I want a six-outlet power strip with surge protection for living rooms and home offices, with a flat plug that turns. People push a sofa or desk against the wall socket, and an ordinary plug either holds the furniture off or bends the cord. The plug should stand no more than 20 mm off the wall. People will turn it without counting, either way, with all three wires connected at every angle, and it should stay put with a metre of cord hanging from it. Two of these plugs must fit one above the other on a duplex socket, 38.9 mm between centres. Plan for 500,000 a year at about $7 each to make, packed.

It is rated 125 V and 15 A for all six outlets together, in dry rooms. Plug and outlets are NEMA 5-15: blades 6.35 x 1.5 mm (some are only 1.40 thick), 15.9 to 18.3 long and 12.7 apart; a round 4.8 mm ground pin, 11.9 off the blades' line and at least 3.2 longer. Appliance plugs 25 mm wide must fit side by side. An outlet must hold a two-blade plug against 13 N and release it at 67 N or less. Someone will lean on a plug with 200 N. Keep the strip within 300 x 65 x 40 mm, switch included, and let it hang on two No. 6 screws.

I need at least 650 J of surge rating, and the user should see when the protection has gone. One switch turns everything off. On overload the strip must cut itself off and be easy to put back on without tools. The cord should reach at least 2 m and stand a 156 N pull at either end without loading the connections. We'll have it tested to UL 1363 and UL 1449.

## Design

## What the brief fixes

- **Current:** 15 A passes through every live and neutral joint between plug and bars, including those that turn.
- **Ground pin:** I allow for pins 21.5 mm long. With 0.7 mm to spare, a 0.5 mm contact strip and 2.3 mm of floor and rest, the deck stands 25 mm high.
- **Surge parts:** upright varistors need more height than the outlets, so the cord end rises to a 33 mm block.
- **Forces:** 156 N on the cord, 200 N pushing a plug home, up to 67 N pulling it out.

## Turning without end

| Choice | Alternative | Why it loses |
|---|---|---|
| Sliding contacts on rings | Flexible wires and a stop | The wires wind up, and the brief allows no stop |
| Three flat rings, one inside another | Three rings stacked on a drum | Three 3 mm tracks and two 1.4 mm walls take 11.8 mm. With a 4.2 mm pin disc and a 1.5 mm back that is 17.5 off the wall, 2.8 more than with flat rings, and springs that press sideways would not hold the angle |
| Three long contact bars | Separate contacts joined by wire | 18 contacts and 15 links cost more than three stampings |
| Slots lengthwise | Slots crosswise | Both blades would fall on one line, and the bars would need side arms |

The flat rings give a head 14.5 mm thick and 38 mm across. The disc stands 0.2 mm proud, so the plug takes 14.7 mm off the wall.

## Inside the plug head

The wall socket holds a disc with the pins. The housing turns on it: the disc's 29.7 mm body runs in a 30 mm opening, and a 32.2 mm shoulder keeps it in.

Each pole has one phosphor bronze leaf spring on a silver-plated ring. All three springs are the same piece, because their fixing points all lie about 11.6 mm from the axis. The blades' feet reach that radius. The ground pin does not, so a short brass link carries its spring.

The leaf is 0.5 mm thick, averages 4.1 mm wide and is free over 12 mm. Pressed 0.75 mm, it gives 3EIδ/L³ = 3 x 110,000 x 0.043 x 0.75 / 12³, about 6 N. The disc may move back another 0.4 mm before it meets the ring carrier. The force then reaches 9.4 N and the root stress about 9.4 x 12 / (4.8 x 0.5²/6) = 560 MPa, close to the strip's elastic limit.

The same springs press six ribs on the shoulder into 30 notches in the housing, one every 12 degrees. As the ribs ride out, each spring gives about 8 N. With a rib slope of 27 degrees and friction of 0.2, turning takes 24 N x 0.78 x 15.5 mm, about 0.3 N m. A metre of cord, about 1.3 N at the neck's 45 mm, applies 0.06.

The live and neutral rings stand 1.55 mm apart through solid plastic. A wall 0.6 mm higher than the tracks lengthens the path over the surface to about 3 mm. The rings stand 0.3 mm above the floors of their grooves, so the springs ride on metal.

## Gripping six plugs

Live and neutral are U-shaped bars of 0.4 mm strip with a pair of fingers at each outlet. The free gap is 0.44 mm, so the thinnest blade spreads each finger 0.48. Taken as a cantilever 12 wide and 8.5 long, a finger would press with about 17 N, and slippery 1.40 mm blades would be held with only 4 x 17 x 0.17 = 11.6 N, 1.4 short of the brief. On a 1.5 mm blade the same sum gives about 480 MPa, which leaves little room for a thicker or shorter finger. Width adds force but no stress, so the fingers are 16.5 mm wide, and their pockets reach the cross ribs under the deck. The extra width lies all on the side away from the ground pin, whose own fingers leave no room: 17 x 16.5 / 12 = 23 N, and 4 x 23 x 0.17 = 15.6 N of hold. The far end of a finger, well past the 6.35 mm blade, adds less than this sum says. The sum also leaves out the bend at the finger's root: 1.7 mm of strip on a 9 mm arm adds 1.7 x 9² to 8.5³/3, two thirds more give. If nothing props the bend, the hold drops to about 9 N, a miss. The force must be worked out on the whole section and the strip thickened to suit, for which the same give leaves room by lowering the stress; then a pull test on 1.40 mm blades must confirm it.

The bar's section between outlets is about 5 mm². Over 167 mm that is 1.6 mΩ, or 0.4 W at 15 A.

The ground bar lies 3.5 mm lower to clear the longer pins. Its fingers grip 9.0 mm under the deck and the blade fingers 9.4, so with a pin 3.2 mm longer, ground connects first and leaves last.

Ribs under the deck end 0.2 mm above the bars and hold them down when a plug is pulled. Ribs in the bottom shell carry them when one is pushed.

## Surges and overload

One 84 J varistor across the line and one 140 J from each pole to ground make only 364 J. Doubling each gives 728 J. Each pair has a thermal fuse taped between its discs, which takes an overheating pair off the line. A lamp is meant to go out when any of the three pairs is taken off. The neutral-to-ground pair's fuse alone would leave it lit, so the lamp's lead passes a second thermal fuse beside that one, between the same discs. Such fuses may open up to 10 °C below their rating, so the lamp's is rated 15 °C below the pair's own and, if both are equally hot, opens at least 5 °C before it.

The switch is a bought rocker with a 15 A thermal breaker. It sits in the side of the block, and one press resets it. The surge board is fed from the bars, behind this switch.

## Holding the cord

At the strip, a PVC block moulded on the jacket has a 16 mm square flange behind the end wall. It bears on roughly 100 mm², so 156 N makes 1.6 MPa. In the plug, two pairs of ribs close to a 7.6 mm bore on a 9 mm jacket.

## Materials and processes at 500,000 a year

| Pieces | Material | Process and what it asks |
|---|---|---|
| Case shells | ABS V0 | Injection moulding; 2 mm walls, drafted ribs, one slide for the switch and lamp openings |
| Plug halves | PC V0 | Injection moulding without slides; weld ridge round the head |
| Pin disc, ring carrier | PBT-GF30 V0 | Moulded round their metal parts, which the tool must locate and clamp |
| Contact bars | Phosphor bronze | Progressive die; legs closed over a mandrel |
| Springs | Phosphor bronze, silver plated | Progressive die; formed higher than they sit |
| Rings | Brass, silver plated | Progressive die; tab bent in the die |
| Blades, link | Brass; blades nickel plated | Progressive die; half-sheared pegs locate the springs |
| Ground pin | Brass, nickel plated | Cold heading, riveted to the link |
| Strain relief | PVC | Moulded on the cord |
| Surge board | FR4 | Etched, loaded, wave soldered |

The $7 aim decides the single-piece bars, the one spring for three poles, ABS for the large shells, and silver only on the sliding contacts.

Bought parts include the cord (three 14 AWG cores), breaker switch, lamp, varistors, fuses, tape and screws.

## Order of assembly

1. Mould the strain relief on the cord.
2. Rivet the ground pin to its link, mould the disc round pin, link and blades, and laser-weld the springs to their pegs.
3. Mould the carrier round the rings and solder the cores to the tabs.
4. Lay the carrier in the plug back, add disc and front, weld the head and drive four screws.
5. Lay the top shell face down. Add bars, cord, switch and lamp, and solder the switch.
6. Solder the lamp's leads to the loaded board, screw it in and solder the wires through the bars' eyes.
7. Close the bottom shell with six screws and test polarity, ground and insulation.

## Check against the brief

| Target | Verdict |
|---|---|
| 300 x 65 x 40 mm | Met: 258.5 x 55 x 33, over the rocker |
| Plug 20 mm off the wall | Met: 14.7 |
| Two plugs at 38.9 mm | Met while both necks point sideways or away from each other: the heads are 38 across |
| Endless turning, all poles connected | Met by layout; wear to be tested |
| Stays put with the cord hanging | To be tested; 0.3 against 0.06 N m |
| NEMA 5-15 plug and outlets | Met: blades 16.5 long, ground pin 20; the outlets have depth for 18.3 mm blades and 21.5 mm pins |
| 25 mm plugs side by side | Met for plugs up to 28 mm along the row: pitch 28.5 |
| Hold 13 N, release by 67 N | Hold not shown: 4 x 23 x 0.17 = 15.6 N on slippery 1.40 mm blades if the fingers' roots are rigid, about 9 N if their bends give freely. Both to be tested once the strip's thickness is settled |
| 200 N on a plug | To be tested |
| 15 A, 125 V | To be tested; the turning contacts should make about 0.7 W |
| Surge rating 650 J | Met at 728 J on typical catalogue values; supplier's sheet to be confirmed |
| Shows lost protection | Met by the circuit for the two live pairs. Not shown for neutral to ground: the 5 °C between the fuses must outlast uneven heating. To be tested with either disc overheating; if the lamp stays lit, its fuse needs a lower rating |
| One switch, overload cut-off, reset | Met by the switch's rating; tripping to be tested |
| Cord reach 2 m | Met: 2.32 m of jacket |
| 156 N cord pull | To be tested at both ends |
| Two No. 6 screws | Partly missed: it hangs upright with the cord end down, but hung level it could slide off sideways, so each slot needs a neck that the screw's 3.5 mm shank snaps through, its width to be found by trial. Keyholes 144 mm apart, each walled off from the bars |
| Dry rooms | Met: no seals needed |
| UL 1363, UL 1449 | To be tested |
| $7 | Not costed: parts, assembly and packing must be priced before tooling |

The main trade-off is in the contact springs. They sit at about 6 N so that they hold the angle as well as carry current. Each time the plug is pushed home they come near their elastic limit, and they may settle by about 0.1 mm. The strip's temper must be fixed and repeated plugging must show that force and angle last. If they don't, the disc's 0.4 mm of float must shrink.

## Open points

The model below still lacks these, and they hold up the release:

- keyholes that keep their screws when the strip hangs level
- blade fingers shown to hold 13 N with the give of their bends counted

design.py (build123d, millimetres) builds the pieces and their assembly, and ends with product, the parts list, where each made piece names the folder of its shop programs. Its other words: bodies: what moves as one, the first standing still; joins: how the copies of a body hold; joints: a tree, each at 0 in the pose drawn; holds_by: the pair that keeps a setting, or hand, or load; stops: copies that meet at the end of a range; followers: pushed along until they touch; cables: drawn only; order: each copy with the way it comes from, and how far; show: about six seconds of the product at work; bends: pressed aside as the other moves; in_place: wound, tied or threaded where it sits; carries: the load of its use; yearly: how many are made in a year; spec: the ratings, loads, sizes and flows of such a product; turn: leaves its place by turning. Part 1 of 2:

FILE: design.py
"""Six-outlet surge-protected power strip, 125 V 15 A, with a rotating flat plug."""
from functools import cache
from math import acos, atan2, cos, degrees, hypot, radians, sin, tan

from build123d import *


# NEMA 5-15P plug and 5-15R outlet
BLADE_Y, BLADE_W, BLADE_T, BLADE_L = 12.7 / 2, 6.35, 1.5, 16.5
BLADE_HOLE, BLADE_HOLE_AT, BLADE_CORNER, BLADE_EDGE = 3.2, 11.8, 0.8, 0.45
PIN_D, PIN_L, PIN_NOSE, PIN_OFFSET = 4.8, 20, 2.3, 11.9
SLOT_W, LIVE_SLOT, NEUTRAL_SLOT, GROUND_HOLE = 2.3, 7.2, 9, 5.4
SLOT_LEAD, GUIDE_Z = 5, 18.5  # the openings narrow, and ribs lead blades and pin on to the fingers

# Case: x runs from the cord end
LENGTH, WIDTH, CORNER, EDGE = 258.5, 50, 7, 1
WALL, DRAFT, RIB_DRAFT = 2, 2, 0.5
SEAM, DECK, BLOCK = 10, 25, 33
KNEE, BROW = 23.5, 3.5  # above the knee the cord end leans in
RAMP_X, TROUGH_X, TROUGH_Z, DECK_X = 63.5, 78.5, 22, 84
RAMP_R, TROUGH_R, DECK_R = 10, 4, 3
BASE_INSET, BEVEL_H, BEVEL = 0.4, 6.3, 32
OUTLETS, PITCH, FIRST = 6, 28.5, 94.5
OUTLET_X = [FIRST + i * PITCH for i in range(OUTLETS)]
SKIRT, LIP_H, PLAY = 1.1, 1.5, 0.15  # locating lip
RIB, RIB_X, CHANNEL_W, POCKET_X, POCKET_W = 1.25, (81, 253), 4.1, (-11.8, 7), 6.8  # blade channels, to the middle of their walls
CROSS_X = [x + POCKET_X[0] for x in OUTLET_X]  # each cross rib also ends a pocket
SCREW_D, SCREW_L, SCREW_PILOT, SCREW_CLEAR, SCREW_WELL, BOSS_D = 2.9, 9.5, 2.3, 3.2, 6, 5.8
CASE_SCREWS = [(x, y) for x in (12, CROSS_X[1], CROSS_X[-1]) for y in (-16.5, 16.5)]
KEYHOLES, KEYHOLE_D, KEYHOLE_W, KEYHOLE_L = [(92, -15.8), (236, -15.8)], 7.4, 4, 7  # for No. 6 pan head screws

# Contact bars: U channels with a pair of sprung fingers at each outlet
BAR_CORNER, BAR_LIFT, BAR_PLAY, SADDLE_Z = 0.7, 0.2, 0.1, 9
EYE_D, EYE_Z, FLAG_L, FLAG_H = 2.6, 4.8, 5.6, 7.5  # the terminal: core and tap are hooked through its eye, then soldered
BLADE_BAR = dict(t=0.4, z=5.8, web=0.5, leg=8.4, lean=5.6, flare=35, lip=2.1, wall=5.7, finger=16.5, offset=-2.25, eye=78.5)  # throat 0.44, 23 N a finger; the extra width lies away from the ground pin
GROUND_BAR = dict(t=0.5, z=2.3, web=3.7, leg=12, lean=4.3, flare=30, lip=1.2, wall=2.3, finger=7.6, offset=PIN_OFFSET, eye=71)  # throat 3.9, 4.5 N
CROSS_Z, RIB_Z = (bar["z"] + bar["wall"] + BAR_LIFT for bar in (BLADE_BAR, GROUND_BAR))  # the ribs end just over the bars' walls

# SJT cord: three cores of 14 AWG
CORD_D, CORE_D, TAP_D, TIE_D = 9, 3.4, 2, 1.6

# Cord entry, switch, lamp and surge board
RELIEF_Y, RELIEF_NECK, RELIEF_FLANGE, RELIEF_X = 11, 12, 16, (0.4, 2.8, 6.2)
STOP_AT, STOP_L, STOP_GUSSET = (RELIEF_X[-1] + RIB / 2 + PLAY, 8.5), 8, 6  # T ribs behind the strain relief
RELIEF_Z = SEAM + RELIEF_NECK / 2
SWITCH_X, SWITCH_Z, SWITCH_L, SWITCH_W, SWITCH_DEPTH, BEZEL = 36, 20, 26, 11.6, 20, 1.5
ROCKER_L, ROCKER_W, ROCKER_SWING, TERMINAL_X, TERMINAL_L = 19, 8.6, 20, 8, 5
LAMP_X, LAMP_D, LAMP_L, LAMP_FLANGE = 62, 5, 8, 7
BOARD_X, BOARD_T, BOARD_Z, TAP_HOLE = 42, 1.6, 4.8, 1.6
BOARD_OUTLINE = [(-24.5, -20.5), (29, -20.5), (29, -13), (25.5, -9.5), (25.5, 11.5), (32, 11.5), (32, 20.5), (-24.5, 20.5), (-24.5, 11), (-33, 2.5), (-33, -6.5), (-24.5, -15)]
BOARD_SCREWS = [(-29.2, -1), (28, 16)]
BOARD_PADS = dict(live=(17.5, 17.5), neutral=(14.5, 1.5), ground=(26.5, -16.25), anode=(17, 12), cathode=(21.5, 12))
VARISTOR_D, VARISTOR_T, VARISTOR_H, VARISTOR_LEADS = 16.5, 5.2, 20, 7.5  # 14 mm discs at their largest
CUTOFF_T, CUTOFF_H, TAPE_T = 4, 16, 0.3
PACKS = [(x, -12.5) for x in (-14, 1.5, 17)]  # two varistors with a thermal fuse between them: line, live to ground, neutral to ground; the last also holds the lamp's fuse

# Plug housing: z is the depth behind the pin face, x runs along the neck
HEAD_R, PLUG_T, PLUG_SEAM, PLUG_DRAFT = 19, 14.5, 7.5, 1
PLUG_WALL, BACK_WALL = 1.8, 1.5
NECK_L, NECK_END, NECK_TAPER, NECK_SLOPE, BACK_R, FRONT_R = 45, 9.3, 9, 25, 4.4, 0.6
OPENING_R, GRIP_ANGLE, GRIP_DEPTH = 15, 58, 0.35
GROOVE_X, GROOVE_W, GROOVE_DEPTH = [31.2 + i * 3.8 for i in range(3)], 1.5, 0.55
PLUG_SCREWS = [(x, side * y) for x, y in ((19.5, 4.8), (27.8, 7.4)) for side in (-1, 1)]
PLUG_SCREW_D, PLUG_SCREW_L, PLUG_SEAT, PLUG_WELL, PLUG_CLEAR, PLUG_PILOT = 2, 10, 1.9, 4.1, 2.3, 1.6
POST_D, POST_Z = 4.4, 4.5  # the back's posts stand past the seam, so that closing cannot pinch a core
BORE_R, CLAMP_X, CLAMP_D, CLAMP_T = 16.3, (31.6, 36.5), 7.6, 1.3  # the clamp ribs bite the jacket
WELD_R, WELD_H, WELD_ARC = 18, 0.3, 260  # ridge that the ultrasonic weld melts into the front, round the head
LUG_Y, LUG_W, LUG_T, LUG_H = 5.8, 1.4, 1.1, 1.2  # two lugs inside the neck's end line the halves up
DETENTS, DETENT_RIBS, DETENT_H, DETENT_W = 30, 6, 0.25, 1

# Rotor and slip rings
BLADE_X, DISC_FACE = -3.3, -0.2
PIN_X = BLADE_X + PIN_OFFSET
DISC_R, DISC_T, FOOT_Z, FOOT_L, FOOT_R, FOOT_END, END_FLOAT = 16.1, 4, 2.8, 5.2, 1.2, 3, 0.4
LINK_T, LINK_W, LINK_L, LINK_ANGLE, LINK_EYE, RIVET_D, RIVET_HEAD = 1.5, 4.8, 5.8, -74, 8.4, 2.8, 4.2
PEG_D, PEG_H, PEG_Y, PEG_HOLE = 2.4, 0.5, 4.75, 2.5  # half-sheared pegs, flush in the springs' eyes and welded to them
BLADE_STEPS = [(FOOT_L, 90), (BLADE_L - DISC_FACE + FOOT_Z - FOOT_R - BLADE_T, 0)]
BLADE_SEATS = [Pos(BLADE_X, BLADE_Y), Pos(BLADE_X, -BLADE_Y) * Rot(Z=180)]  # live, neutral
PIN_SEAT, LINK_SEAT = Pos(PIN_X, 0), Pos(PIN_X, 0) * Rot(Z=LINK_ANGLE)
PEGS = [*[seat * Pos(0, PEG_Y) for seat in BLADE_SEATS], LINK_SEAT * Pos(LINK_L, 0)]  # live, neutral, ground
SPRING_T, SPRING_R, SPRING_W, SPRING_TIP, SPRING_FREE = 0.5, 1, 5.2, 3, 3.6
SPRING_L, SPRING_BOW, SPRING_FLAT, SPRING_SLOPE, SPRING_RAMP, SPRING_NOSE = 14.4, 36, 2.4, 10, 45, 35
RING_Z, RING_T, RING_BEND, TAB_W, TAB_H, TAB_HOLE, TAB_HOLE_Z = 7, 0.5, 0.5, 3.8, 5.4, 2.1, 3.6
LIVE_RING = dict(inner=11.7, outer=15.4, groove=(11.3, 15.1), track=13.2, root=15.25, way=1, angle=30, pins=12)
NEUTRAL_RING = dict(inner=6.5, outer=10.15, groove=(5.9, 9.9), track=7.85, root=6.3, way=-1, angle=-35, pins=8)
GROUND_RING = dict(inner=0, outer=4.9, groove=(0, 4.6), track=2.8, root=4.1, way=1, angle=145, pins=4, flat=4.1)
RINGS = [LIVE_RING, NEUTRAL_RING, GROUND_RING]
CARRIER_R, CARRIER_FACE, CARRIER_BACK, KEY_X, KEY_W = 17.15, 6.4, 8.7, 21, 4.8
RING_NEST, HOLD_D, TAB_COVER = 0.3, 1.6, 0.6  # in the mould each ring lies in a nest and is clamped by pins
RIM_R = LIVE_RING["groove"][1]

PLUG_AT, PLUG_YAW, PLUG_LEAN, PLUG_DROOP, PLUG_TURN = (141.5, -102, 20.4), -2, 9, -3, -12
COIL = [  # 2.32 m of jacket, from the strip to the plug; with its stripped ends the cord is 2.44 m
    (-17, 11, 18), (-30, 3, 18), (-33, -11, 16), (-24, -29, 15), (-1, -48, 14), (24, -57, 12), (52, -62, 12), (98, -63, 15),
    (144, -52, 16), (180, -38, 18), (205, -36, 18), (219, -45, 14), (223, -59, 9), (216, -72, 5), (195, -79, 5), (145, -70, 5),
    (98, -64, 5), (51, -55, 5), (13, -46, 5), (-18, -43, 5), (-37, -52, 11), (-41, -72, 18), (-25, -87, 23), (0, -93, 25),
    (28, -90, 26), (55, -82, 27), (98, -70, 26), (144, -59, 26), (173, -49, 27), (196, -43, 28), (218, -47, 24), (228, -63, 16),
    (221, -80, 8), (202, -88, 5), (183, -89, 5), (147, -80, 5), (99, -78, 5), (52, -71, 5), (16, -61, 5), (-17, -56, 5),
    (-42, -64, 5), (-48, -83, 9), (-31, -100, 15), (-4, -101, 17), (25, -94, 17), (55, -87, 19), (99, -81, 23), (144, -70, 24),
    (178, -60, 28), (206, -52, 32), (231, -48, 33), (249, -56, 28), (255, -72, 19), (245, -90, 11), (225, -99, 10), (204, -98, 11),
    (186, -84, 14), (144, -76, 14), (99, -76, 14), (76, -73, 18), (52, -64, 22), (24, -49, 24), (-4, -41, 25), (-22, -48, 23),
    (-26, -62, 16), (-16, -75, 9), (7, -81, 5), (31, -81, 5), (53, -82, 5), (77, -88, 5), (111, -106, 5), (146, -126, 5),
    (176, -141, 5), (204, -146, 5), (227, -141, 6), (243, -127, 9), (245, -112, 14), (234, -101, 18), (212, -99, 21),
]
TIES = [
    [(56, -67, 32), (55, -83, 32.5), (53, -93, 20), (50, -86, 2), (51, -70, 1), (52, -51, 3), (54, -56, 19), (55, -65, 30),
     (51, -64, 35), (54, -64, 37.5), (58, -67, 36), (55, -65, 33), (59, -63, 36.5), (66, -62, 38), (75, -61, 38), (85, -62, 35)],
    [(146, -62, 34), (142, -62, 32), (143, -73, 28), (144, -82, 15), (144, -84, 2), (145, -66, 2), (145, -47, 14), (146, -55, 30),
     (146, -61, 36), (151, -60, 38), (153, -61, 36), (148, -63, 32), (147, -73, 28), (147, -82, 15), (147, -85, 4)],
]

ON = (Align.CENTER, Align.CENTER, Align.MIN)


def level(z):
    return Plane.XY.offset(z)


def post(d, z0, z1, draft=0, mode=Mode.ADD):
    """A boss or hole, d across at z0, that widens by the draft on its way to z1."""
    with Locations((0, 0, min(z0, z1))):
        radii = [d / 2, d / 2 + abs(z1 - z0) * tan(radians(draft))][:: 1 if z1 > z0 else -1]
        Cone(*radii, abs(z1 - z0), align=ON, mode=mode) if draft else Cylinder(d / 2, abs(z1 - z0), align=ON, mode=mode)


def bent_strip(start, heading, steps, thickness, radius):
    """Section of a strip that runs through steps of (straight length, bend angle)."""
    at, way = Vector(start), Vector(1, 0).rotate(Axis.Z, heading)
    with BuildSketch(mode=Mode.PRIVATE) as section:
        with BuildLine():
            for length, angle in steps:
                leg = Line(at, at + way * length)
                if angle:
                    bend = JernArc(leg @ 1, way, radius + thickness / 2, angle)
                    at, way = bend @ 1, bend % 1
        trace(line_width=thickness)
    return section.sketch


def case_plan(inset, brow=0):
    with BuildSketch(mode=Mode.PRIVATE) as plan:
        with Locations(((LENGTH + brow) / 2, 0)):
            RectangleRounded(LENGTH - brow - 2 * inset, WIDTH - 2 * inset, CORNER - inset)
    return plan.sketch


def case_side(inset):
    """All that lies under the block, the ramp, the trough and the deck."""
    with BuildPart(mode=Mode.PRIVATE) as side:
        with BuildSketch(Plane.XZ) as profile:
            Polygon((-SEAM, -SEAM), (LENGTH + SEAM, -SEAM), (LENGTH + SEAM, DECK), (DECK_X, DECK),
                    (TROUGH_X, TROUGH_Z), (RAMP_X, BLOCK), (-SEAM, BLOCK), align=None)
            for x, radius in ((RAMP_X, RAMP_R), (TROUGH_X, TROUGH_R), (DECK_X, DECK_R)):
                fillet(profile.vertices().sort_by(lambda corner: abs(corner.X - x))[0], radius)
            if inset:
                offset(amount=-inset)
        extrude(amount=WIDTH, both=True)
    return side.part


@cache
def top_body(inset):
    with BuildPart(mode=Mode.PRIVATE) as body:
        for z, brow in ((SEAM, 0), (KNEE, 0), (BLOCK + 1, BROW)):
            with BuildSketch(level(z)):
                add(case_plan(inset + (z - SEAM) * tan(radians(DRAFT)), brow))
        loft(ruled=True)
        add(case_side(inset), mode=Mode.INTERSECT)
        crown = body.faces().filter_by(lambda face: face.normal_at().Z > 0.7)
        fillet([edge for edge in crown.edges() if sum(edge in face.edges() for face in crown) == 1], EDGE - inset / 4)
    return body.part


def relief_stop():
    with BuildSketch(mode=Mode.PRIVATE) as tee:
        with Locations(STOP_AT):
            Rectangle(RIB, STOP_L)
            Rectangle(STOP_GUSSET, RIB, align=(Align.MIN, Align.CENTER))
    return tee.sketch


def make_top_shell():
    root, narrowing = DECK - WALL / 2, 2 * WALL * tan(radians(SLOT_LEAD))
    pockets = [(x, y) for x in OUTLET_X for y in (BLADE_Y, -BLADE_Y)]
    with BuildPart() as shell:
        # two blade channels with the ground bar between them; they widen to a pocket at each outlet
        with BuildSketch(level(root)):
            for wall, mode in ((RIB, Mode.ADD), (-RIB, Mode.SUBTRACT)):
                with Locations([(sum(RIB_X) / 2, y) for y in (BLADE_Y, -BLADE_Y)]):
                    Rectangle(RIB_X[1] - RIB_X[0], CHANNEL_W + wall, mode=mode)
                with Locations([(x + sum(POCKET_X) / 2, y) for x, y in pockets]):
                    Rectangle(POCKET_X[1] - POCKET_X[0] + wall, POCKET_W + wall, mode=mode)
        extrude(amount=RIB_Z - root, taper=RIB_DRAFT)
        # cross ribs hold the bars down; those beside the fingers straddle them and keep them upright
        with BuildSketch(level(root)):
            with Locations([(x, 0) for x in CROSS_X]):
                Rectangle(RIB, WIDTH - 1.5 * WALL)
        extrude(amount=CROSS_Z - root, taper=RIB_DRAFT)
        with BuildSketch(level(root)):
            with Locations([(x + end, 0) for x in OUTLET_X for end in POCKET_X]):
                Rectangle(RIB, 2 * BLADE_Y + POCKET_W)
        extrude(amount=SADDLE_Z - root, taper=RIB_DRAFT)
        with BuildSketch(Plane.YZ):
            with Locations((BLADE_Y, SADDLE_Z), (-BLADE_Y, SADDLE_Z)):
                Trapezoid(bar_width(BLADE_BAR, SADDLE_Z) + 2 * BAR_PLAY, CROSS_Z - SADDLE_Z, 90 - BLADE_BAR["lean"], align=(Align.CENTER, Align.MIN))
        extrude(amount=LENGTH, mode=Mode.SUBTRACT)
        # guides under the openings
        with BuildSketch(level(DECK - WALL)):
            with Locations(pockets):
                Rectangle(RIB, POCKET_W)
                Rectangle(RIB, SLOT_W - narrowing, mode=Mode.SUBTRACT)
            with Locations([(x + PIN_OFFSET + RIB / 2, 0) for x in OUTLET_X]):
                Rectangle(RIB, 2 * BLADE_Y - CHANNEL_W)
                Rectangle(RIB, GROUND_HOLE - narrowing, mode=Mode.SUBTRACT)
        extrude(amount=GUIDE_Z - DECK + WALL, taper=RIB_DRAFT)
        with BuildSketch(level(BLOCK)):
            add(relief_stop())
        extrude(amount=RELIEF_Z + CORD_D / 2 + PLAY - BLOCK, taper=RIB_DRAFT)
        # bosses for the case and the board, cored down to the wall
        bosses = [(at, SEAM) for at in CASE_SCREWS] + [((BOARD_X + x, y), BOARD_Z + BOARD_T) for x, y in BOARD_SCREWS]
        for at, z in bosses:
            with Locations(at):
                post(BOSS_D, z, BLOCK, RIB_DRAFT)
                post(SCREW_PILOT, z, BLOCK, -RIB_DRAFT, Mode.SUBTRACT)
        add(case_side(WALL * 0.9), mode=Mode.INTERSECT)
        add(top_body(0) - top_body(WALL))
        # NEMA 5-15R faces
        with BuildSketch(level(DECK)):
            with Locations([(x, BLADE_Y) for x in OUTLET_X]):
                Rectangle(LIVE_SLOT, SLOT_W)
            with Locations([(x, -BLADE_Y) for x in OUTLET_X]):
                Rectangle(NEUTRAL_SLOT, SLOT_W)
            with Locations([(x + PIN_OFFSET, 0) for x in OUTLET_X]):
                Circle(GROUND_HOLE / 2)
                Rectangle(GROUND_HOLE / 2, GROUND_HOLE, align=(Align.MIN, Align.CENTER))
        extrude(amount=-WALL, taper=SLOT_LEAD, mode=Mode.SUBTRACT)
        # rebate for the lip; openings for switch, lamp and cord
        add([rebate(), cord_notch()], mode=Mode.SUBTRACT)
        with BuildSketch(Plane.XZ.offset(-WIDTH / 2)):
            with Locations((SWITCH_X, SWITCH_Z)):
                Rectangle(SWITCH_L + 2 * PLAY, SWITCH_W + 2 * PLAY)
            with Locations((LAMP_X, SWITCH_Z)):
                Circle(LAMP_D / 2 + PLAY)
        extrude(amount=1.5 * WALL, mode=Mode.SUBTRACT)
    return shell.part


def rebate():
    with BuildPart(mode=Mode.PRIVATE) as step:
        with BuildSketch(level(SEAM)):
            add(case_plan(SKIRT) - case_plan(WALL + 1))
        extrude(amount=LIP_H + PLAY)
    return step.part


def cord_notch():
    with BuildPart(mode=Mode.PRIVATE) as notch:
        with BuildSketch(Plane.YZ):
            with Locations((RELIEF_Y, RELIEF_Z)):
                Trapezoid(RELIEF_NECK + 0.5, RELIEF_NECK, 89)
        extrude(amount=1.5 * WALL)
    return notch.part


@cache
def base_body(inset):
    knee = BEVEL_H + inset * tan(radians(BEVEL / 2))
    with BuildPart(mode=Mode.PRIVATE) as body:
        with BuildSketch(level(SEAM)):
            add(case_plan(BASE_INSET + inset))
        extrude(amount=knee - SEAM, taper=DRAFT)
        extrude(body.faces().sort_by(Axis.Z)[0], amount=knee - inset, taper=BEVEL)
        fillet(body.faces().sort_by(Axis.Z)[0].edges(), WALL - inset / 2)
    return body.part


def make_bottom_shell():
    with BuildPart() as shell:
        add(base_body(0))
        add(base_body(WALL), mode=Mode.SUBTRACT)
        # lip, open at the cord
        with BuildSketch(level(SEAM)):
            add(case_plan(SKIRT + PLAY) - case_plan(BASE_INSET + WALL))
            with Locations((0, RELIEF_Y)):
                Rectangle(2 * WALL + 2, RELIEF_FLANGE + 2 * PLAY, mode=Mode.SUBTRACT)
        extrude(amount=LIP_H)
        # rests that take the push of a plug, and a kerb on each side of the ground bar
        kerb = bar_width(GROUND_BAR, RIB_Z) / 2 + RIB / 2 + 2 * BAR_PLAY
        for ys, width, top in (((-BLADE_Y, BLADE_Y), RIB, BLADE_BAR["z"]), ((0,), GROUND_BAR["web"], GROUND_BAR["z"]), ((-kerb, kerb), RIB, RIB_Z - 2 * PLAY)):
            with BuildSketch(level(WALL)):
                with Locations([(sum(RIB_X) / 2, y) for y in ys]):
                    Rectangle(RIB_X[1] - RIB_X[0] - 2, width)
            extrude(amount=top - WALL, taper=1)
        # keyholes, each in a collar that walls the screw's head off from the bars
        with BuildSketch(level(WALL)):
            with Locations([(x + KEYHOLE_L / 2, y) for x, y in KEYHOLES]):
                SlotCenterToCenter(KEYHOLE_L, KEYHOLE_D + 2 * (PLAY + RIB))
                SlotCenterToCenter(KEYHOLE_L, KEYHOLE_D + 2 * PLAY, mode=Mode.SUBTRACT)
        extrude(amount=CROSS_Z - PLAY - WALL, taper=RIB_DRAFT)
        with BuildSketch(level(WALL)):
            with Locations(KEYHOLES):
                Circle(KEYHOLE_D / 2)
                SlotCenterPoint((KEYHOLE_L / 2, 0), (KEYHOLE_L, 0), KEYHOLE_W)
        extrude(amount=-WALL, mode=Mode.SUBTRACT)
        with BuildSketch(level(WALL)):
            add(relief_stop())
        extrude(amount=RELIEF_Z - CORD_D / 2 - PLAY - WALL, taper=RIB_DRAFT)
        # screw wells
        with Locations(CASE_SCREWS):
            post(SCREW_WELL + 2.6, SEAM, WALL, 1)
            post(SCREW_WELL, SEAM - WALL, 0, 1, Mode.SUBTRACT)
            post(SCREW_CLEAR, SEAM, 0, mode=Mode.SUBTRACT)
    return shell.part


def bar_steps(bar):
    """From the middle of the web: leg leaning in, then the flared lead-in."""
    return [(bar["web"] / 2, 90 + bar["lean"]), (bar["leg"], -bar["lean"] - bar["flare"]), (bar["lip"], 0)]

def bar_width(bar, z):
    """Across the outside of the legs, at this height in the case."""
    lean, radius = radians(bar["lean"]), 3 * bar["t"]
    return bar["web"] + 2 * (radius * cos(lean) - (z - bar["z"] - radius * (1 + sin(lean))) * tan(lean))


def bar_edge(bar, top, flag, wall):
    """Corners along a bar's free edge, from the terminal to the last finger."""
    left, right = (bar["eye"] - FIRST + side * FLAG_L / 2 for side in (-1, 1))
    corners = [(left, flag), (right, flag), (right, wall)]
    for outlet in OUTLET_X:
        left, right = (outlet - FIRST + bar["offset"] + side * bar["finger"] / 2 for side in (-1, 1))
        corners += [(left, wall), (left, top), (right, top), (right, wall)]
    return corners[:-1]

def make_bar(bar):
    edge = bar_edge(bar, DECK, FLAG_H, bar["wall"])
    with BuildPart() as part:
        with BuildSketch(Plane.YZ):
            add(bent_strip((0, bar["t"] / 2), 0, bar_steps(bar), bar["t"], 2 * bar["t"]))
            mirror(about=Plane.YZ)
        extrude(amount=LENGTH, both=True)
        with BuildSketch(Plane.XZ) as side:
            Polygon((edge[-1][0], -1), *edge[::-1], (edge[0][0], -1), align=None)
            fillet(side.vertices().filter_by_position(Axis.Y, 0, DECK / 2), BAR_CORNER)
            with Locations((bar["eye"] - FIRST, EYE_Z)):
                Circle(EYE_D / 2, mode=Mode.SUBTRACT)
        extrude(amount=WIDTH, both=True, mode=Mode.INTERSECT)
    return part.part


def make_blade_bar():
    return make_bar(BLADE_BAR)


def make_ground_bar():
    return make_bar(GROUND_BAR)


def make_strain_relief():
    """Moulded on the jacket; its flange is trapped between the end wall and a rib of each shell"""
    with BuildPart() as relief:
        nose, shoulder, end = RELIEF_X
        for x0, x1, size in ((shoulder, end, RELIEF_FLANGE), (nose, shoulder + 1, RELIEF_NECK)):
            with BuildSketch():
                with Locations(((x0 + x1) / 2, 0)):
                    Rectangle(x1 - x0, size)
            extrude(amount=size / 2, both=True, taper=1)
        fillet(relief.edges().filter_by(Axis.X).filter_by(lambda edge: abs(edge.center().Z) > 1), RELIEF_NECK / 4)
        Cylinder(CORD_D / 2, 4 * end, rotation=(0, 90, 0), mode=Mode.SUBTRACT)
    return relief.part


def make_surge_board():
    with BuildPart() as board:
        with BuildSketch():
            Polygon(*BOARD_OUTLINE, align=None)
            with Locations(BOARD_SCREWS):
                Circle(SCREW_CLEAR / 2, mode=Mode.SUBTRACT)
            with Locations([BOARD_PADS[pole] for pole in ("live", "neutral", "ground")]):
                Circle(TAP_HOLE / 2, mode=Mode.SUBTRACT)
        extrude(amount=BOARD_T)
    return board.part


def make_varistor_wrap():
    """Glass-cloth tape that binds two varistors to their thermal fuse and hoods them against flame"""
    pack = 2 * VARISTOR_T + CUTOFF_T
    with BuildPart() as wrap:
        Box(pack + 2 * TAPE_T, VARISTOR_D + 2 * TAPE_T, VARISTOR_H + 2 * TAPE_T, align=ON)
        Box(pack, VARISTOR_D, VARISTOR_H + TAPE_T, align=ON, mode=Mode.SUBTRACT)
        Box(CUTOFF_T, VARISTOR_D, CUTOFF_H + TAPE_T, align=(Align.CENTER, Align.MIN, Align.MIN), mode=Mode.SUBTRACT)  # the fuse's leads pass
    return wrap.part


def make_switch():
    """Bought snap-in switch with a 15 A thermal breaker."""
    with BuildPart() as switch:
        Box(SWITCH_L + 2 * BEZEL, SWITCH_W + 2 * BEZEL, BEZEL, align=ON)
        with Locations((0, 0, -SWITCH_DEPTH)):
            Box(SWITCH_L, SWITCH_W, SWITCH_DEPTH, align=ON)
        with Locations([(side * TERMINAL_X, 0, -SWITCH_DEPTH - TERMINAL_L) for side in (-1, 1)]):
            Box(0.8, 4.8, TERMINAL_L, align=ON)
        with BuildSketch(Plane.XZ):  # snap wings behind the panel
            Polygon((SWITCH_L / 2, -WALL - 0.1), (SWITCH_L / 2, -8), (SWITCH_L / 2 + 0.6, -WALL - 0.1), align=None)
            mirror(about=Plane.YZ)
        extrude(amount=SWITCH_W / 4, both=True)
        with Locations((0, 0, -ROCKER_L / 2 * sin(radians(ROCKER_SWING / 2)) - 2)):
            Box(ROCKER_L + 1.5, ROCKER_W + 0.4, SWITCH_DEPTH, align=ON, mode=Mode.SUBTRACT)
        Cylinder(1.05, SWITCH_W - 1, rotation=(90, 0, 0), mode=Mode.SUBTRACT)
    return switch.part


def make_rocker():
    drop = 2 / cos(radians(ROCKER_SWING / 2))
    with BuildPart() as rocker:
        with BuildSketch(Plane.XZ):
            Polygon((-ROCKER_L / 2, -drop), (ROCKER_L / 2, -drop), (ROCKER_L / 2 - 1, 4), (0, 2.6), (1 - ROCKER_L / 2, 4), align=None)
        extrude(amount=ROCKER_W / 2, both=True)
        Cylinder(1, SWITCH_W - 1.2, rotation=(90, 0, 0))
    return rocker.part


def make_lamp():
    """Bought LED behind the lens of a snap-in holder, whose flange bears on the outside of the wall"""
    with BuildPart() as lamp:
        post(LAMP_FLANGE, 0, BEZEL)
        fillet(lamp.edges().sort_by(Axis.Z)[-1], 1.2)
        post(LAMP_D, -LAMP_L, 0)
        with BuildSketch(Plane.XZ):  # snap wings behind the wall
            Polygon((LAMP_D / 2 - 0.3, -WALL - 0.1), (LAMP_D / 2 - 0.3, -LAMP_L), (LAMP_D / 2 + 0.6, -WALL - 0.1), align=None)
            mirror(about=Plane.YZ)
        extrude(amount=LAMP_D / 5, both=True)
        with Locations([(side * 1.25, 0, -LAMP_L - 2) for side in (-1, 1)]):
            Box(0.5, 0.5, 2, align=ON)
    return lamp.part


def make_screw(d, length):
    """Cross-recessed pan head screw for plastics."""
    head, height = 1.9 * d, 0.83 * d
    with BuildPart() as screw:
        with BuildSketch(Plane.XZ) as profile:
            Polygon((0, -length), (0.1 * d, -length), (d / 2, 0.8 * d - length), (d / 2, 0), (head / 2, 0), (head / 2, height), (0, height), align=None)
            fillet(profile.vertices().group_by(Axis.Y)[-1].sort_by(Axis.X)[-1], 0.4 * d)
        revolve()
        for angle in (0, 90):
            with BuildSketch(level(height)):
                Rectangle(1.1 * d, 0.28 * d, rotation=angle)
            extrude(amount=-0.55 * d, taper=8, mode=Mode.SUBTRACT)
    return screw.part


def neck_plan(side, end):
    """The neck's outline, set in by so much at its sides and at its end."""
    tip, root = NECK_END - side, NECK_END - side + NECK_L * tan(radians(NECK_TAPER))
    with BuildSketch(mode=Mode.PRIVATE) as plan:
        Polygon((0, -root), (NECK_L - end, -tip), (NECK_L - end, tip), (0, root), align=None)
        fillet(plan.vertices().group_by(Axis.X)[-1], 1.2)
    return plan.sketch


@cache
def front_body(inset):
    with BuildPart(mode=Mode.PRIVATE) as body:
        with BuildSketch(level(PLUG_SEAM)):
            add(neck_plan(inset, inset))
        extrude(amount=inset - PLUG_SEAM, taper=PLUG_DRAFT)
        if inset:
            post(2 * BORE_R, inset, PLUG_SEAM, PLUG_DRAFT)
        else:
            post(2 * HEAD_R, PLUG_SEAM, 0, -PLUG_DRAFT)
    return body.part


@cache
def back_body(inset):
    top = PLUG_T - inset
    rise = top - PLUG_SEAM
    with BuildPart(mode=Mode.PRIVATE) as body:
        post(2 * (BORE_R if inset else HEAD_R), PLUG_SEAM, top, -PLUG_DRAFT)
        fillet(body.edges().sort_by(Axis.Z)[-1], BACK_R - inset * 1.5)
        with BuildSketch(level(PLUG_SEAM)):
            add(neck_plan(inset, inset))
        with BuildSketch(level(top)):
            add(neck_plan(inset + rise * tan(radians(NECK_SLOPE)), inset + rise * tan(radians(DRAFT))))
        loft(ruled=True)
    return body.part


def cord_seat(x0, x1, d):
    with Locations(((x0 + x1) / 2, 0, PLUG_SEAM)):
        Cylinder(d / 2, x1 - x0, rotation=(0, 90, 0), mode=Mode.SUBTRACT)


def detents(count, width, height, reach):
    """V ribs or notches, radial on the disc's shoulder."""
    with BuildPart(mode=Mode.PRIVATE) as one:
        with BuildSketch(Plane.YZ.offset(OPENING_R - 0.5)):
            Polygon((-width / 2, PLUG_WALL), (0, PLUG_WALL - height), (width / 2, PLUG_WALL), align=None)
        extrude(amount=reach - OPENING_R + 0.5)
    return [one.part.rotate(Axis.Z, i * 360 / count) for i in range(count)]


def notches():
    return detents(DETENTS, DETENT_W * 1.2, DETENT_H * 1.2, BORE_R - 0.05)


def make_plug_front():
    with BuildPart() as front:
        add(front_body(0))
        fillet(front.faces().sort_by(Axis.Z)[0].edges(), FRONT_R)
        add(front_body(PLUG_WALL), mode=Mode.SUBTRACT)
        # a finger grip on each side of the head
        with BuildPart(Rot(Z=90 - GRIP_ANGLE / 2), mode=Mode.PRIVATE) as grip:
            Cylinder(HEAD_R + 1, PLUG_SEAM, GRIP_ANGLE, align=None)
            post(2 * (HEAD_R - GRIP_DEPTH), PLUG_SEAM, 0, -PLUG_DRAFT, Mode.SUBTRACT)
        with PolarLocations(0, 2):
            add(grip.part, mode=Mode.SUBTRACT)
        with BuildSketch(Plane.XZ):
            with Locations([(x, GROOVE_DEPTH / 2) for x in GROOVE_X]):
                Trapezoid(GROOVE_W, GROOVE_DEPTH, 48)
        extrude(amount=HEAD_R, both=True, mode=Mode.SUBTRACT)
        # cord clamp ribs and screw bosses
        for x in CLAMP_X:
            with BuildSketch(level(PLUG_WALL)):
                with Locations((x, 0)):
                    Rectangle(CLAMP_T, 2 * (NECK_END + (NECK_L - x) * tan(radians(NECK_TAPER))) - PLUG_WALL)
            extrude(amount=PLUG_SEAM - PLUG_WALL, taper=PLUG_DRAFT)
        with Locations(PLUG_SCREWS):
            post(POST_D, POST_Z, PLUG_WALL, 12)
            post(PLUG_WELL, 0, PLUG_SEAT, mode=Mode.SUBTRACT)
            post(PLUG_CLEAR, PLUG_SEAT, POST_Z, PLUG_DRAFT, Mode.SUBTRACT)
        cord_seat(CLAMP_X[0] - 1, CLAMP_X[1] + 1, CLAMP_D)
        cord_seat(NECK_L - 3, NECK_L, CORD_D)
        post(2 * OPENING_R, 0, PLUG_WALL, mode=Mode.SUBTRACT)
        add(notches(), mode=Mode.SUBTRACT)
    return front.part


def make_plug_back():
    floor = PLUG_T - BACK_WALL
    with BuildPart() as back:
        add(back_body(0))
        add(back_body(BACK_WALL), mode=Mode.SUBTRACT)
        post(2 * (CARRIER_R + PLAY), PLUG_SEAM, CARRIER_BACK, mode=Mode.SUBTRACT)
        # cord clamp ribs, screw posts, lugs and the weld's ridge
        for x in CLAMP_X:
            with BuildSketch(level(floor)):
                with Locations((x, 0)):
                    Rectangle(CLAMP_T, 2 * HEAD_R)
            extrude(amount=PLUG_SEAM - floor, taper=PLUG_DRAFT)
        with BuildSketch(level(floor)):
            with Locations([(NECK_L - PLUG_WALL, side * (LUG_Y + LUG_W / 2)) for side in (-1, 1)]):
                Rectangle(2 * LUG_T + 0.6, 2 * LUG_W + 0.3)
        extrude(amount=PLUG_SEAM - floor, taper=PLUG_DRAFT)
        with Locations(PLUG_SCREWS):
            post(POST_D, POST_Z, floor, RIB_DRAFT)
            post(PLUG_PILOT, POST_Z, floor, -RIB_DRAFT, Mode.SUBTRACT)
        add(back_body(0) + front_body(0), mode=Mode.INTERSECT)
        with Locations([(NECK_L - PLUG_WALL - PLAY, side * LUG_Y, PLUG_SEAM) for side in (-1, 1)]):
            Box(LUG_T, LUG_W, LUG_H, align=(Align.MAX, Align.CENTER, Align.MAX))
        cord_seat(CLAMP_X[0] - 1, CLAMP_X[1] + 1, CLAMP_D)
        cord_seat(NECK_L - 3, NECK_L, CORD_D)
        with BuildSketch(Plane.XZ.rotated((0, 0, 180 - WELD_ARC / 2))):
            Polygon((WELD_R - WELD_H, PLUG_SEAM), (WELD_R, PLUG_SEAM - WELD_H), (WELD_R + WELD_H, PLUG_SEAM), align=None)
        revolve(revolution_arc=WELD_ARC)
    return back.part


def peg(x, y):
    """Sheared up from the metal under it; it locates the spring's eye for welding."""
    with Locations((x, y, FOOT_Z)):
        post(PEG_D, -BLADE_T, PEG_H - BLADE_T, mode=Mode.SUBTRACT)
        post(PEG_D, 0, PEG_H)


def make_blade():
    with BuildPart() as blade:
        with BuildSketch(Plane.YZ) as side:
            add(bent_strip((BLADE_T / 2 + FOOT_R + FOOT_L, FOOT_Z - BLADE_T / 2), 180, BLADE_STEPS, BLADE_T, FOOT_R))
            fillet(side.vertices().group_by(Axis.Y)[0], BLADE_EDGE)  # the tip's bevel is rounded by tumbling
        extrude(amount=BLADE_W / 2, both=True)
        fillet(blade.edges().filter_by(Axis.Z).group_by(Axis.Y)[-1], FOOT_END)
        with BuildSketch(Plane.XZ):
            RectangleRounded(BLADE_W, 2 * (BLADE_L - DISC_FACE), BLADE_CORNER)
        extrude(amount=HEAD_R, both=True, mode=Mode.INTERSECT)
        peg(0, PEG_Y)
        with Locations((0, 0, DISC_FACE - BLADE_HOLE_AT)):
            Cylinder(BLADE_HOLE / 2, BLADE_T, rotation=(90, 0, 0), mode=Mode.SUBTRACT)
    return blade.part


def make_ground_pin():
    with BuildPart() as pin:
        post(PIN_D, DISC_FACE - PIN_L, FOOT_Z - LINK_T)
        fillet(pin.edges().sort_by(Axis.Z)[0], PIN_NOSE)
        post(RIVET_D, FOOT_Z - LINK_T, FOOT_Z)
        post(RIVET_HEAD, FOOT_Z, DISC_T)  # riveted over the link
    return pin.part


def make_ground_link():
    """Riveted to the ground pin; carries the ground spring"""
    with BuildPart() as link:
        with BuildSketch(level(FOOT_Z)) as plan:
            SlotCenterPoint((LINK_L / 2, 0), (LINK_L, 0), LINK_W)
            Circle(LINK_EYE / 2)
            fillet(plan.vertices().filter_by(lambda corner: 0 < corner.X < LINK_EYE / 2), LINK_T)
            Circle(RIVET_D / 2, mode=Mode.SUBTRACT)
        extrude(amount=-LINK_T)
        peg(LINK_L, 0)
    return link.part


def disc_inserts():
    return [*[seat * make_blade() for seat in BLADE_SEATS], PIN_SEAT * make_ground_pin(), LINK_SEAT * make_ground_link()]


def make_pin_disc():
    inserts = disc_inserts()
    with BuildPart() as disc:
        post(2 * (OPENING_R - PLAY), DISC_FACE, PLUG_WALL)
        post(2 * DISC_R, PLUG_WALL, DISC_T)
        add(detents(DETENT_RIBS, DETENT_W, DETENT_H, DISC_R - 0.1))
        # pockets, in which the pegs stand bare, keep the springs from turning
        with BuildSketch(level(FOOT_Z - 0.1)):
            with Locations(spring_seats()):
                add(spring_plan(PLAY))
        extrude(amount=DISC_T, mode=Mode.SUBTRACT)
        add(inserts, mode=Mode.SUBTRACT)
    return disc.part


def spring_seats():
    """Each spring is turned about its peg until its ridge lies on its own track."""
    seats = []
    for place, ring in zip(PEGS, RINGS):
        x, y, _ = place.position
        turn = acos((x**2 + y**2 + SPRING_L**2 - ring["track"] ** 2) / (2 * hypot(x, y) * SPRING_L))
        seats.append(Pos(x, y) * Rot(Z=degrees(atan2(-y, -x) + turn)))
    return seats


def spring_steps():
    """Eye, rising leaf, ramp, and the ridge that slides on the ring."""
    slope, ramp, radius = radians(SPRING_SLOPE), radians(SPRING_RAMP), SPRING_R + SPRING_T / 2
    run, rise = SPRING_L - SPRING_FLAT - 2 * radius * sin(ramp), RING_Z - FOOT_Z - SPRING_T - 2 * radius * (1 - cos(ramp))
    leaf, climb = (run * sin(ramp) - rise * cos(ramp)) / sin(ramp - slope), (rise * cos(slope) - run * sin(slope)) / sin(ramp - slope)
    return [(SPRING_W + SPRING_FLAT, SPRING_SLOPE), (leaf, SPRING_RAMP - SPRING_SLOPE), (climb, -SPRING_RAMP - SPRING_NOSE), (SPRING_TIP, 0)]


def spring_plan(play):
    """A tapered leaf, bowed so that it follows its ring."""
    stations = [(Vector(), SPRING_BOW, SPRING_W), (Vector(SPRING_L / 2, SPRING_L / 2 * tan(radians(SPRING_BOW / 2))), 0, (SPRING_W + SPRING_TIP) / 2),
                (Vector(SPRING_L, 0), -SPRING_BOW, SPRING_TIP)]
    outer, inner, behind, ahead = ([middle + Vector(width / 2 + play, 0).rotate(Axis.Z, heading + side) for middle, heading, width in stations]
                                   for side in (90, -90, 180, 0))
    with BuildSketch(mode=Mode.PRIVATE) as plan:
        with BuildLine():
            for points in (outer, (outer[-1], ahead[-1], inner[-1]), inner, (inner[0], behind[0], outer[0])):
                ThreePointArc(*points)
        make_face()
    return plan.sketch


def make_contact_spring():
    with BuildPart() as spring:
        with BuildSketch(Plane.XZ):
            add(bent_strip((-SPRING_W, SPRING_T / 2), 0, spring_steps(), SPRING_T, SPRING_R))
        extrude(amount=SPRING_L, both=True)
        with BuildSketch():
            add(spring_plan(0))
            Circle(PEG_HOLE / 2, mode=Mode.SUBTRACT)
        extrude(amount=RING_Z, mode=Mode.INTERSECT)
    return spring.part


def make_ring(ring):
    """A flat track with a solder tab that stands up through the carrier."""
    steps = [(abs(ring["root"] - ring["track"]), 90 * ring["way"]), (TAB_H - RING_BEND - RING_T, 0)]
    with BuildPart() as part:
        with BuildSketch(Plane.XZ):
            add(bent_strip((ring["track"], RING_T / 2), 90 - 90 * ring["way"], steps, RING_T, RING_BEND))
        extrude(amount=TAB_W / 2, both=True)
        with Locations((0, 0, TAB_HOLE_Z)):
            Cylinder(TAB_HOLE / 2, 2 * HEAD_R, rotation=(0, 90, 0), mode=Mode.SUBTRACT)
        with BuildSketch():
            add(annulus(ring["inner"], ring["outer"]))
            back, front = ring_flats(ring)
            with Locations(((back + front) / 2, 0)):
                Rectangle(front - back, 2 * HEAD_R, mode=Mode.INTERSECT)
        extrude(amount=RING_T)
    return part.part


def annulus(inner, outer):
    with BuildSketch(mode=Mode.PRIVATE) as plan:
        Circle(outer)
        if inner:
            Circle(inner, mode=Mode.SUBTRACT)
    return plan.sketch


def ring_flats(ring):
    """The ground ring is cut back from the neutral tab, and a ring beside an outer tab's bend; each flat lies outside the spring's path."""
    return -ring.get("flat", HEAD_R), ring["root"] - RING_T / 2 if ring["way"] > 0 else HEAD_R


def tab_x(ring):
    return ring["root"] + ring["way"] * (RING_BEND + RING_T / 2)


def make_live_ring():
    return make_ring(LIVE_RING)


def make_neutral_ring():
    return make_ring(NEUTRAL_RING)


def make_ground_ring():
    return make_ring(GROUND_RING)


def carrier_inserts():
    return [Pos(Z=RING_Z) * Rot(Z=ring["angle"]) * make_ring(ring) for ring in RINGS]


def hold_down_pins():
    """The mould's pins, which press the rings on their lands near the lapped edge."""
    with BuildPart(mode=Mode.PRIVATE) as pins:
        for ring in RINGS:
            with PolarLocations(ring["outer"] - HOLD_D, ring["pins"], ring["angle"] + 180 / ring["pins"]):
                post(HOLD_D, RING_Z + RING_T, CARRIER_BACK, PLUG_DRAFT)
    return pins.part


def make_ring_carrier():
    """Moulded round the slip rings; its rim and the walls between the poles lap over their edges"""
    inserts, pins = carrier_inserts(), hold_down_pins()
    with BuildPart() as carrier:
        post(2 * CARRIER_R, PLUG_SEAM, CARRIER_BACK)
        # the rim centres it in the plug front and takes the disc's thrust
        post(2 * (BORE_R - 0.1), PLUG_SEAM, DISC_T + END_FLOAT)
        post(2 * RIM_R, CARRIER_FACE, 0, mode=Mode.SUBTRACT)
        with Locations(Rot(Z=LIVE_RING["angle"]) * Pos(tab_x(LIVE_RING), 0, CARRIER_FACE)):  # a pad covers the live tab's bend
            Box(RING_T + 2 * TAB_COVER, TAB_W + 2 * TAB_COVER, PLUG_SEAM - CARRIER_FACE, align=ON)
        # the rings stand proud of the grooves' floors, so that no spring can ride on plastic
        with BuildSketch(level(RING_Z + RING_NEST)):
            add([annulus(*ring["groove"]) for ring in RINGS])
        extrude(amount=CARRIER_FACE - RING_Z - RING_NEST, mode=Mode.SUBTRACT)
        with Locations((RIM_R, 0, PLUG_SEAM)):  # key between the screw posts
            Box(KEY_X - RIM_R, KEY_W, CARRIER_BACK - PLUG_SEAM, align=(Align.MIN, Align.CENTER, Align.MIN))
        add([*inserts, pins], mode=Mode.SUBTRACT)
    return carrier.part


PLUG = Pos(PLUG_AT) * Rot(Z=PLUG_YAW) * Rot(X=-90 - PLUG_LEAN) * Rot(Z=PLUG_DROOP)
ROTOR = PLUG * Rot(Z=PLUG_TURN)
PANEL_Y = WIDTH / 2 - (SWITCH_Z - SEAM) * tan(radians(DRAFT))
SWITCH, LAMP = (Pos(x, PANEL_Y, SWITCH_Z) * Rot(X=DRAFT - 90) for x in (SWITCH_X, LAMP_X))
BOARD = Pos(BOARD_X, 0, BOARD_Z)

if __name__ == "__main__":
    blade_bar, blade, spring = make_blade_bar(), make_blade(), make_contact_spring()
    screw, plug_screw = make_screw(SCREW_D, SCREW_L), make_screw(PLUG_SCREW_D, PLUG_SCREW_L)
    assembly = Compound(children=[
        Location() * make_top_shell(),  # Top shell-1
        Location() * make_bottom_shell(),  # Bottom shell-1
        *[Pos(x, y, SEAM - WALL) * Rot(X=180) * screw for x, y in CASE_SCREWS],  # Case screw
        *[Pos(FIRST, y, BLADE_BAR["z"]) * blade_bar for y in (BLADE_Y, -BLADE_Y)],  # Blade bar
        Pos(FIRST, 0, GROUND_BAR["z"]) * make_ground_bar(),  # Ground bar-1
        Pos(0, RELIEF_Y, RELIEF_Z) * make_strain_relief(),  # Strain relief-1
        BOARD * make_surge_board(),  # Surge board-1
        *[BOARD * Pos(x, y, BOARD_T) * make_varistor_wrap() for x, y in PACKS],  # Varistor wrap
        *[BOARD * Pos(x, y) * Rot(X=180) * screw for x, y in BOARD_SCREWS],  # Board screw
        SWITCH * make_switch(),  # Breaker switch-1
        SWITCH * Rot(Y=-ROCKER_SWING / 2) * make_rocker(),  # Rocker-1
        LAMP * make_lamp(),  # Protection lamp-1
        PLUG * make_plug_front(),  # Plug front-1
        PLUG * make_plug_back(),  # Plug back-1
        *[PLUG * Pos(x, y, PLUG_SEAT) * Rot(X=180) * plug_screw for x, y in PLUG_SCREWS],  # Plug screw
        PLUG * make_ring_carrier(),  # Ring carrier-1
        PLUG * Pos(Z=RING_Z) * Rot(Z=LIVE_RING["angle"]) * make_live_ring(),  # Live ring-1
        PLUG * Pos(Z=RING_Z) * Rot(Z=NEUTRAL_RING["angle"]) * make_neutral_ring(),  # Neutral ring-1
        PLUG * Pos(Z=RING_Z) * Rot(Z=GROUND_RING["angle"]) * make_ground_ring(),  # Ground ring-1
        ROTOR * make_pin_disc(),  # Pin disc-1
        *[ROTOR * seat * blade for seat in BLADE_SEATS],  # Blade
        ROTOR * PIN_SEAT * make_ground_pin(),  # Ground pin-1
        ROTOR * LINK_SEAT * make_ground_link(),  # Ground link-1
        *[ROTOR * seat * Pos(Z=FOOT_Z) * spring for seat in spring_seats()],  # Contact spring
    ])


def at(place, x=0, y=0, z=0):
    return list((place * Pos(x, y, z)).position)


def way(place, x=0, y=0, z=0):
    return list(Vector(at(place, x, y, z)) - place.position)


def cable(d, finish, points):
    """A cable that runs smoothly through the points."""
    path = [Vector(point) for point in points]
    legs = [(b - a).normalized() for a, b in zip(path, path[1:])]
    ways = [(a + b).normalized() for a, b in zip(legs[:1] + legs, legs + legs[-1:])]
    return {"d": d, "finish": finish, "through": [["strip", list(p), list(w)] for p, w in zip(path, ways)]}


def in_plug(ring, *points):
    """A core from the jacket's end to the solder tab of its ring."""
    return [at(PLUG, *point) for point in points] + [at(PLUG * Rot(Z=ring["angle"]), tab_x(ring), 0, RING_Z + TAB_HOLE_Z)]


def made(name, material, finish, **more):
    return {name: {"folder": name.lower().replace(" ", "_"), "material": material, "finish": finish, **more}}


def copies(name, count):
    return [f"{name}-{i + 1}" for i in range(count)]


JACKET_END, PLUG_JACKET_END = (RELIEF_X[-1] + 1, RELIEF_Y, RELIEF_Z), (CLAMP_X[0] - 3.5, 0, PLUG_SEAM)
LINE, LOAD = (at(SWITCH, side * TERMINAL_X, 0, 1 - SWITCH_DEPTH - TERMINAL_L) for side in (-1, 1))
LIVE_EYE, NEUTRAL_EYE = ((BLADE_BAR["eye"], side * (BLADE_Y + 1), BLADE_BAR["z"] + EYE_Z) for side in (1, -1))
GROUND_EYES = [(GROUND_BAR["eye"], side * 3, GROUND_BAR["z"] + EYE_Z) for side in (1, -1)]
PAD = {name: at(BOARD, x, y, BOARD_T) for name, (x, y) in BOARD_PADS.items()}
BREAKER = "rocker switch with thermal breaker 125 V 15 A"
INSERTS = [*copies("Blade", 2), "Ground pin-1", "Ground link-1"]
SPRINGS, TRACKS = copies("Contact spring", 3), ["Live ring-1", "Neutral ring-1", "Ground ring-1"]
PEGGED, WRAPS = [*copies("Blade", 2), "Ground link-1"], copies("Varistor wrap", len(PACKS))
BELOW, FRONT, BACK = [0, 0, -1], way(PLUG, z=-1), way(PLUG, z=1)

product = {
    "name": "Six-outlet surge-protected power strip with rotating plug",
    "yearly": 500000,
    "pieces": {
        **made("Top shell", "ABS V0", "#f1f1f3 plastic"),
        **made("Bottom shell", "ABS V0", "#d6d6d0 plastic"),
        # bars and springs are C50715, a low-tin phosphor bronze with 35 % of copper's conductivity
        **made("Blade bar", "phosphor bronze", "phosphor bronze"),
        **made("Ground bar", "phosphor bronze", "phosphor bronze"),
        **made("Strain relief", "PVC", "#dcdbd3 plastic"),
        **made("Surge board", "FR4", "green"),
        **made("Plug front", "PC V0", "#d8d8d2 plastic"),
        **made("Plug back", "PC V0", "#d8d8d2 plastic"),
        **made("Pin disc", "PBT-GF30 V0", "#d8d8d2 plastic"),
        **made("Ring carrier", "PBT-GF30 V0", "#d8d8d2 plastic"),
        **made("Blade", "brass C260", "nickel"),
        **made("Ground pin", "brass C260", "nickel", set=True),
        **made("Ground link", "brass C260", "brass"),
        **made("Contact spring", "phosphor bronze", "silver", flexible=True),
        **made("Live ring", "brass C260", "silver"),
        **made("Neutral ring", "brass C260", "silver"),
        **made("Ground ring", "brass C260", "silver"),
        "Case screw": {"bought": f"TAPPING {SCREW_D}x{SCREW_L}"},
        "Board screw": {"bought": f"TAPPING {SCREW_D}x{SCREW_L}"},
        "Plug screw": {"bought": f"TAPPING {PLUG_SCREW_D}x{PLUG_SCREW_L}", "finish": "nickel"},
        "Breaker switch": {"bought": BREAKER, "material": "PA6", "finish": "black plastic", "grams": 9},
        "Rocker": {"bought": BREAKER, "material": "PC", "finish": "red plastic", "grams": 1},
        "Protection lamp": {"bought": "green LED in a snap-in holder with lens, 5 mm", "material": "PC", "finish": "green", "grams": 0.5},
        "Varistor wrap": {"bought": "glass-cloth tape with silicone adhesive, 200 C", "material": "fabric", "finish": "white", "grams": 0.4},
    },
    # only the cord ties the plug's housing to the strip; in use the housing turns and the wall socket holds the rotor
    "bodies": {"strip": ["Top shell-1"], "rocker": ["Rocker-1"], "rotor": ["Pin disc-1", *INSERTS, *SPRINGS]},
    # every wire is hooked through its tab or eye and soldered, and the strain relief is moulded on the cord's jacket
    "joins": [
        ["Breaker switch-1", "Top shell-1", "snap"],
        ["Protection lamp-1", "Top shell-1", "snap"],
        *[[wrap, "Surge board-1", "glue"] for wrap in WRAPS],
        ["Plug back-1", "Plug front-1", "weld"],  # ultrasonic, round the head
        ["Ground pin-1", "Ground link-1", "stake"],
        *[[pegged, spring, "weld"] for pegged, spring in zip(PEGGED, SPRINGS)],  # pulsed laser: eight spots of 2.5 J round each peg
        *[["Pin disc-1", insert, "overmould"] for insert in INSERTS],
        *[["Ring carrier-1", track, "overmould"] for track in TRACKS],
    ],
    "joints": [
        {"name": "swivel", "type": "turn-slide", "on": "strip", "moves": "rotor", "at": at(PLUG), "axis": BACK,
         "range": {"slide": [0, END_FLOAT], "turn": [-180, 180]},  # it has no stop, and turns on either way without end
         "holds_by": ["Pin disc-1", "Plug front-1"]},
        {"name": "switch", "type": "hinge", "on": "strip", "moves": "rocker", "at": at(SWITCH), "axis": way(SWITCH, y=1),
         "range": [0, ROCKER_SWING], "holds_by": ["Rocker-1", "Breaker switch-1"]},
    ],
    "stops": [
        {"joint": "swivel.slide", "at": 0, "between": ["Pin disc-1", "Plug front-1"]},
        {"joint": "swivel.slide", "at": END_FLOAT, "between": ["Pin disc-1", "Ring carrier-1"]},
    ],
    # the contact springs press the disc's ribs into the notches of the plug front
    "followers": [{"joint": "swivel.slide", "between": ["Pin disc-1", "Plug front-1"], "toward": -1}],
    "bends": [list(pair) for pair in zip(SPRINGS, TRACKS)],
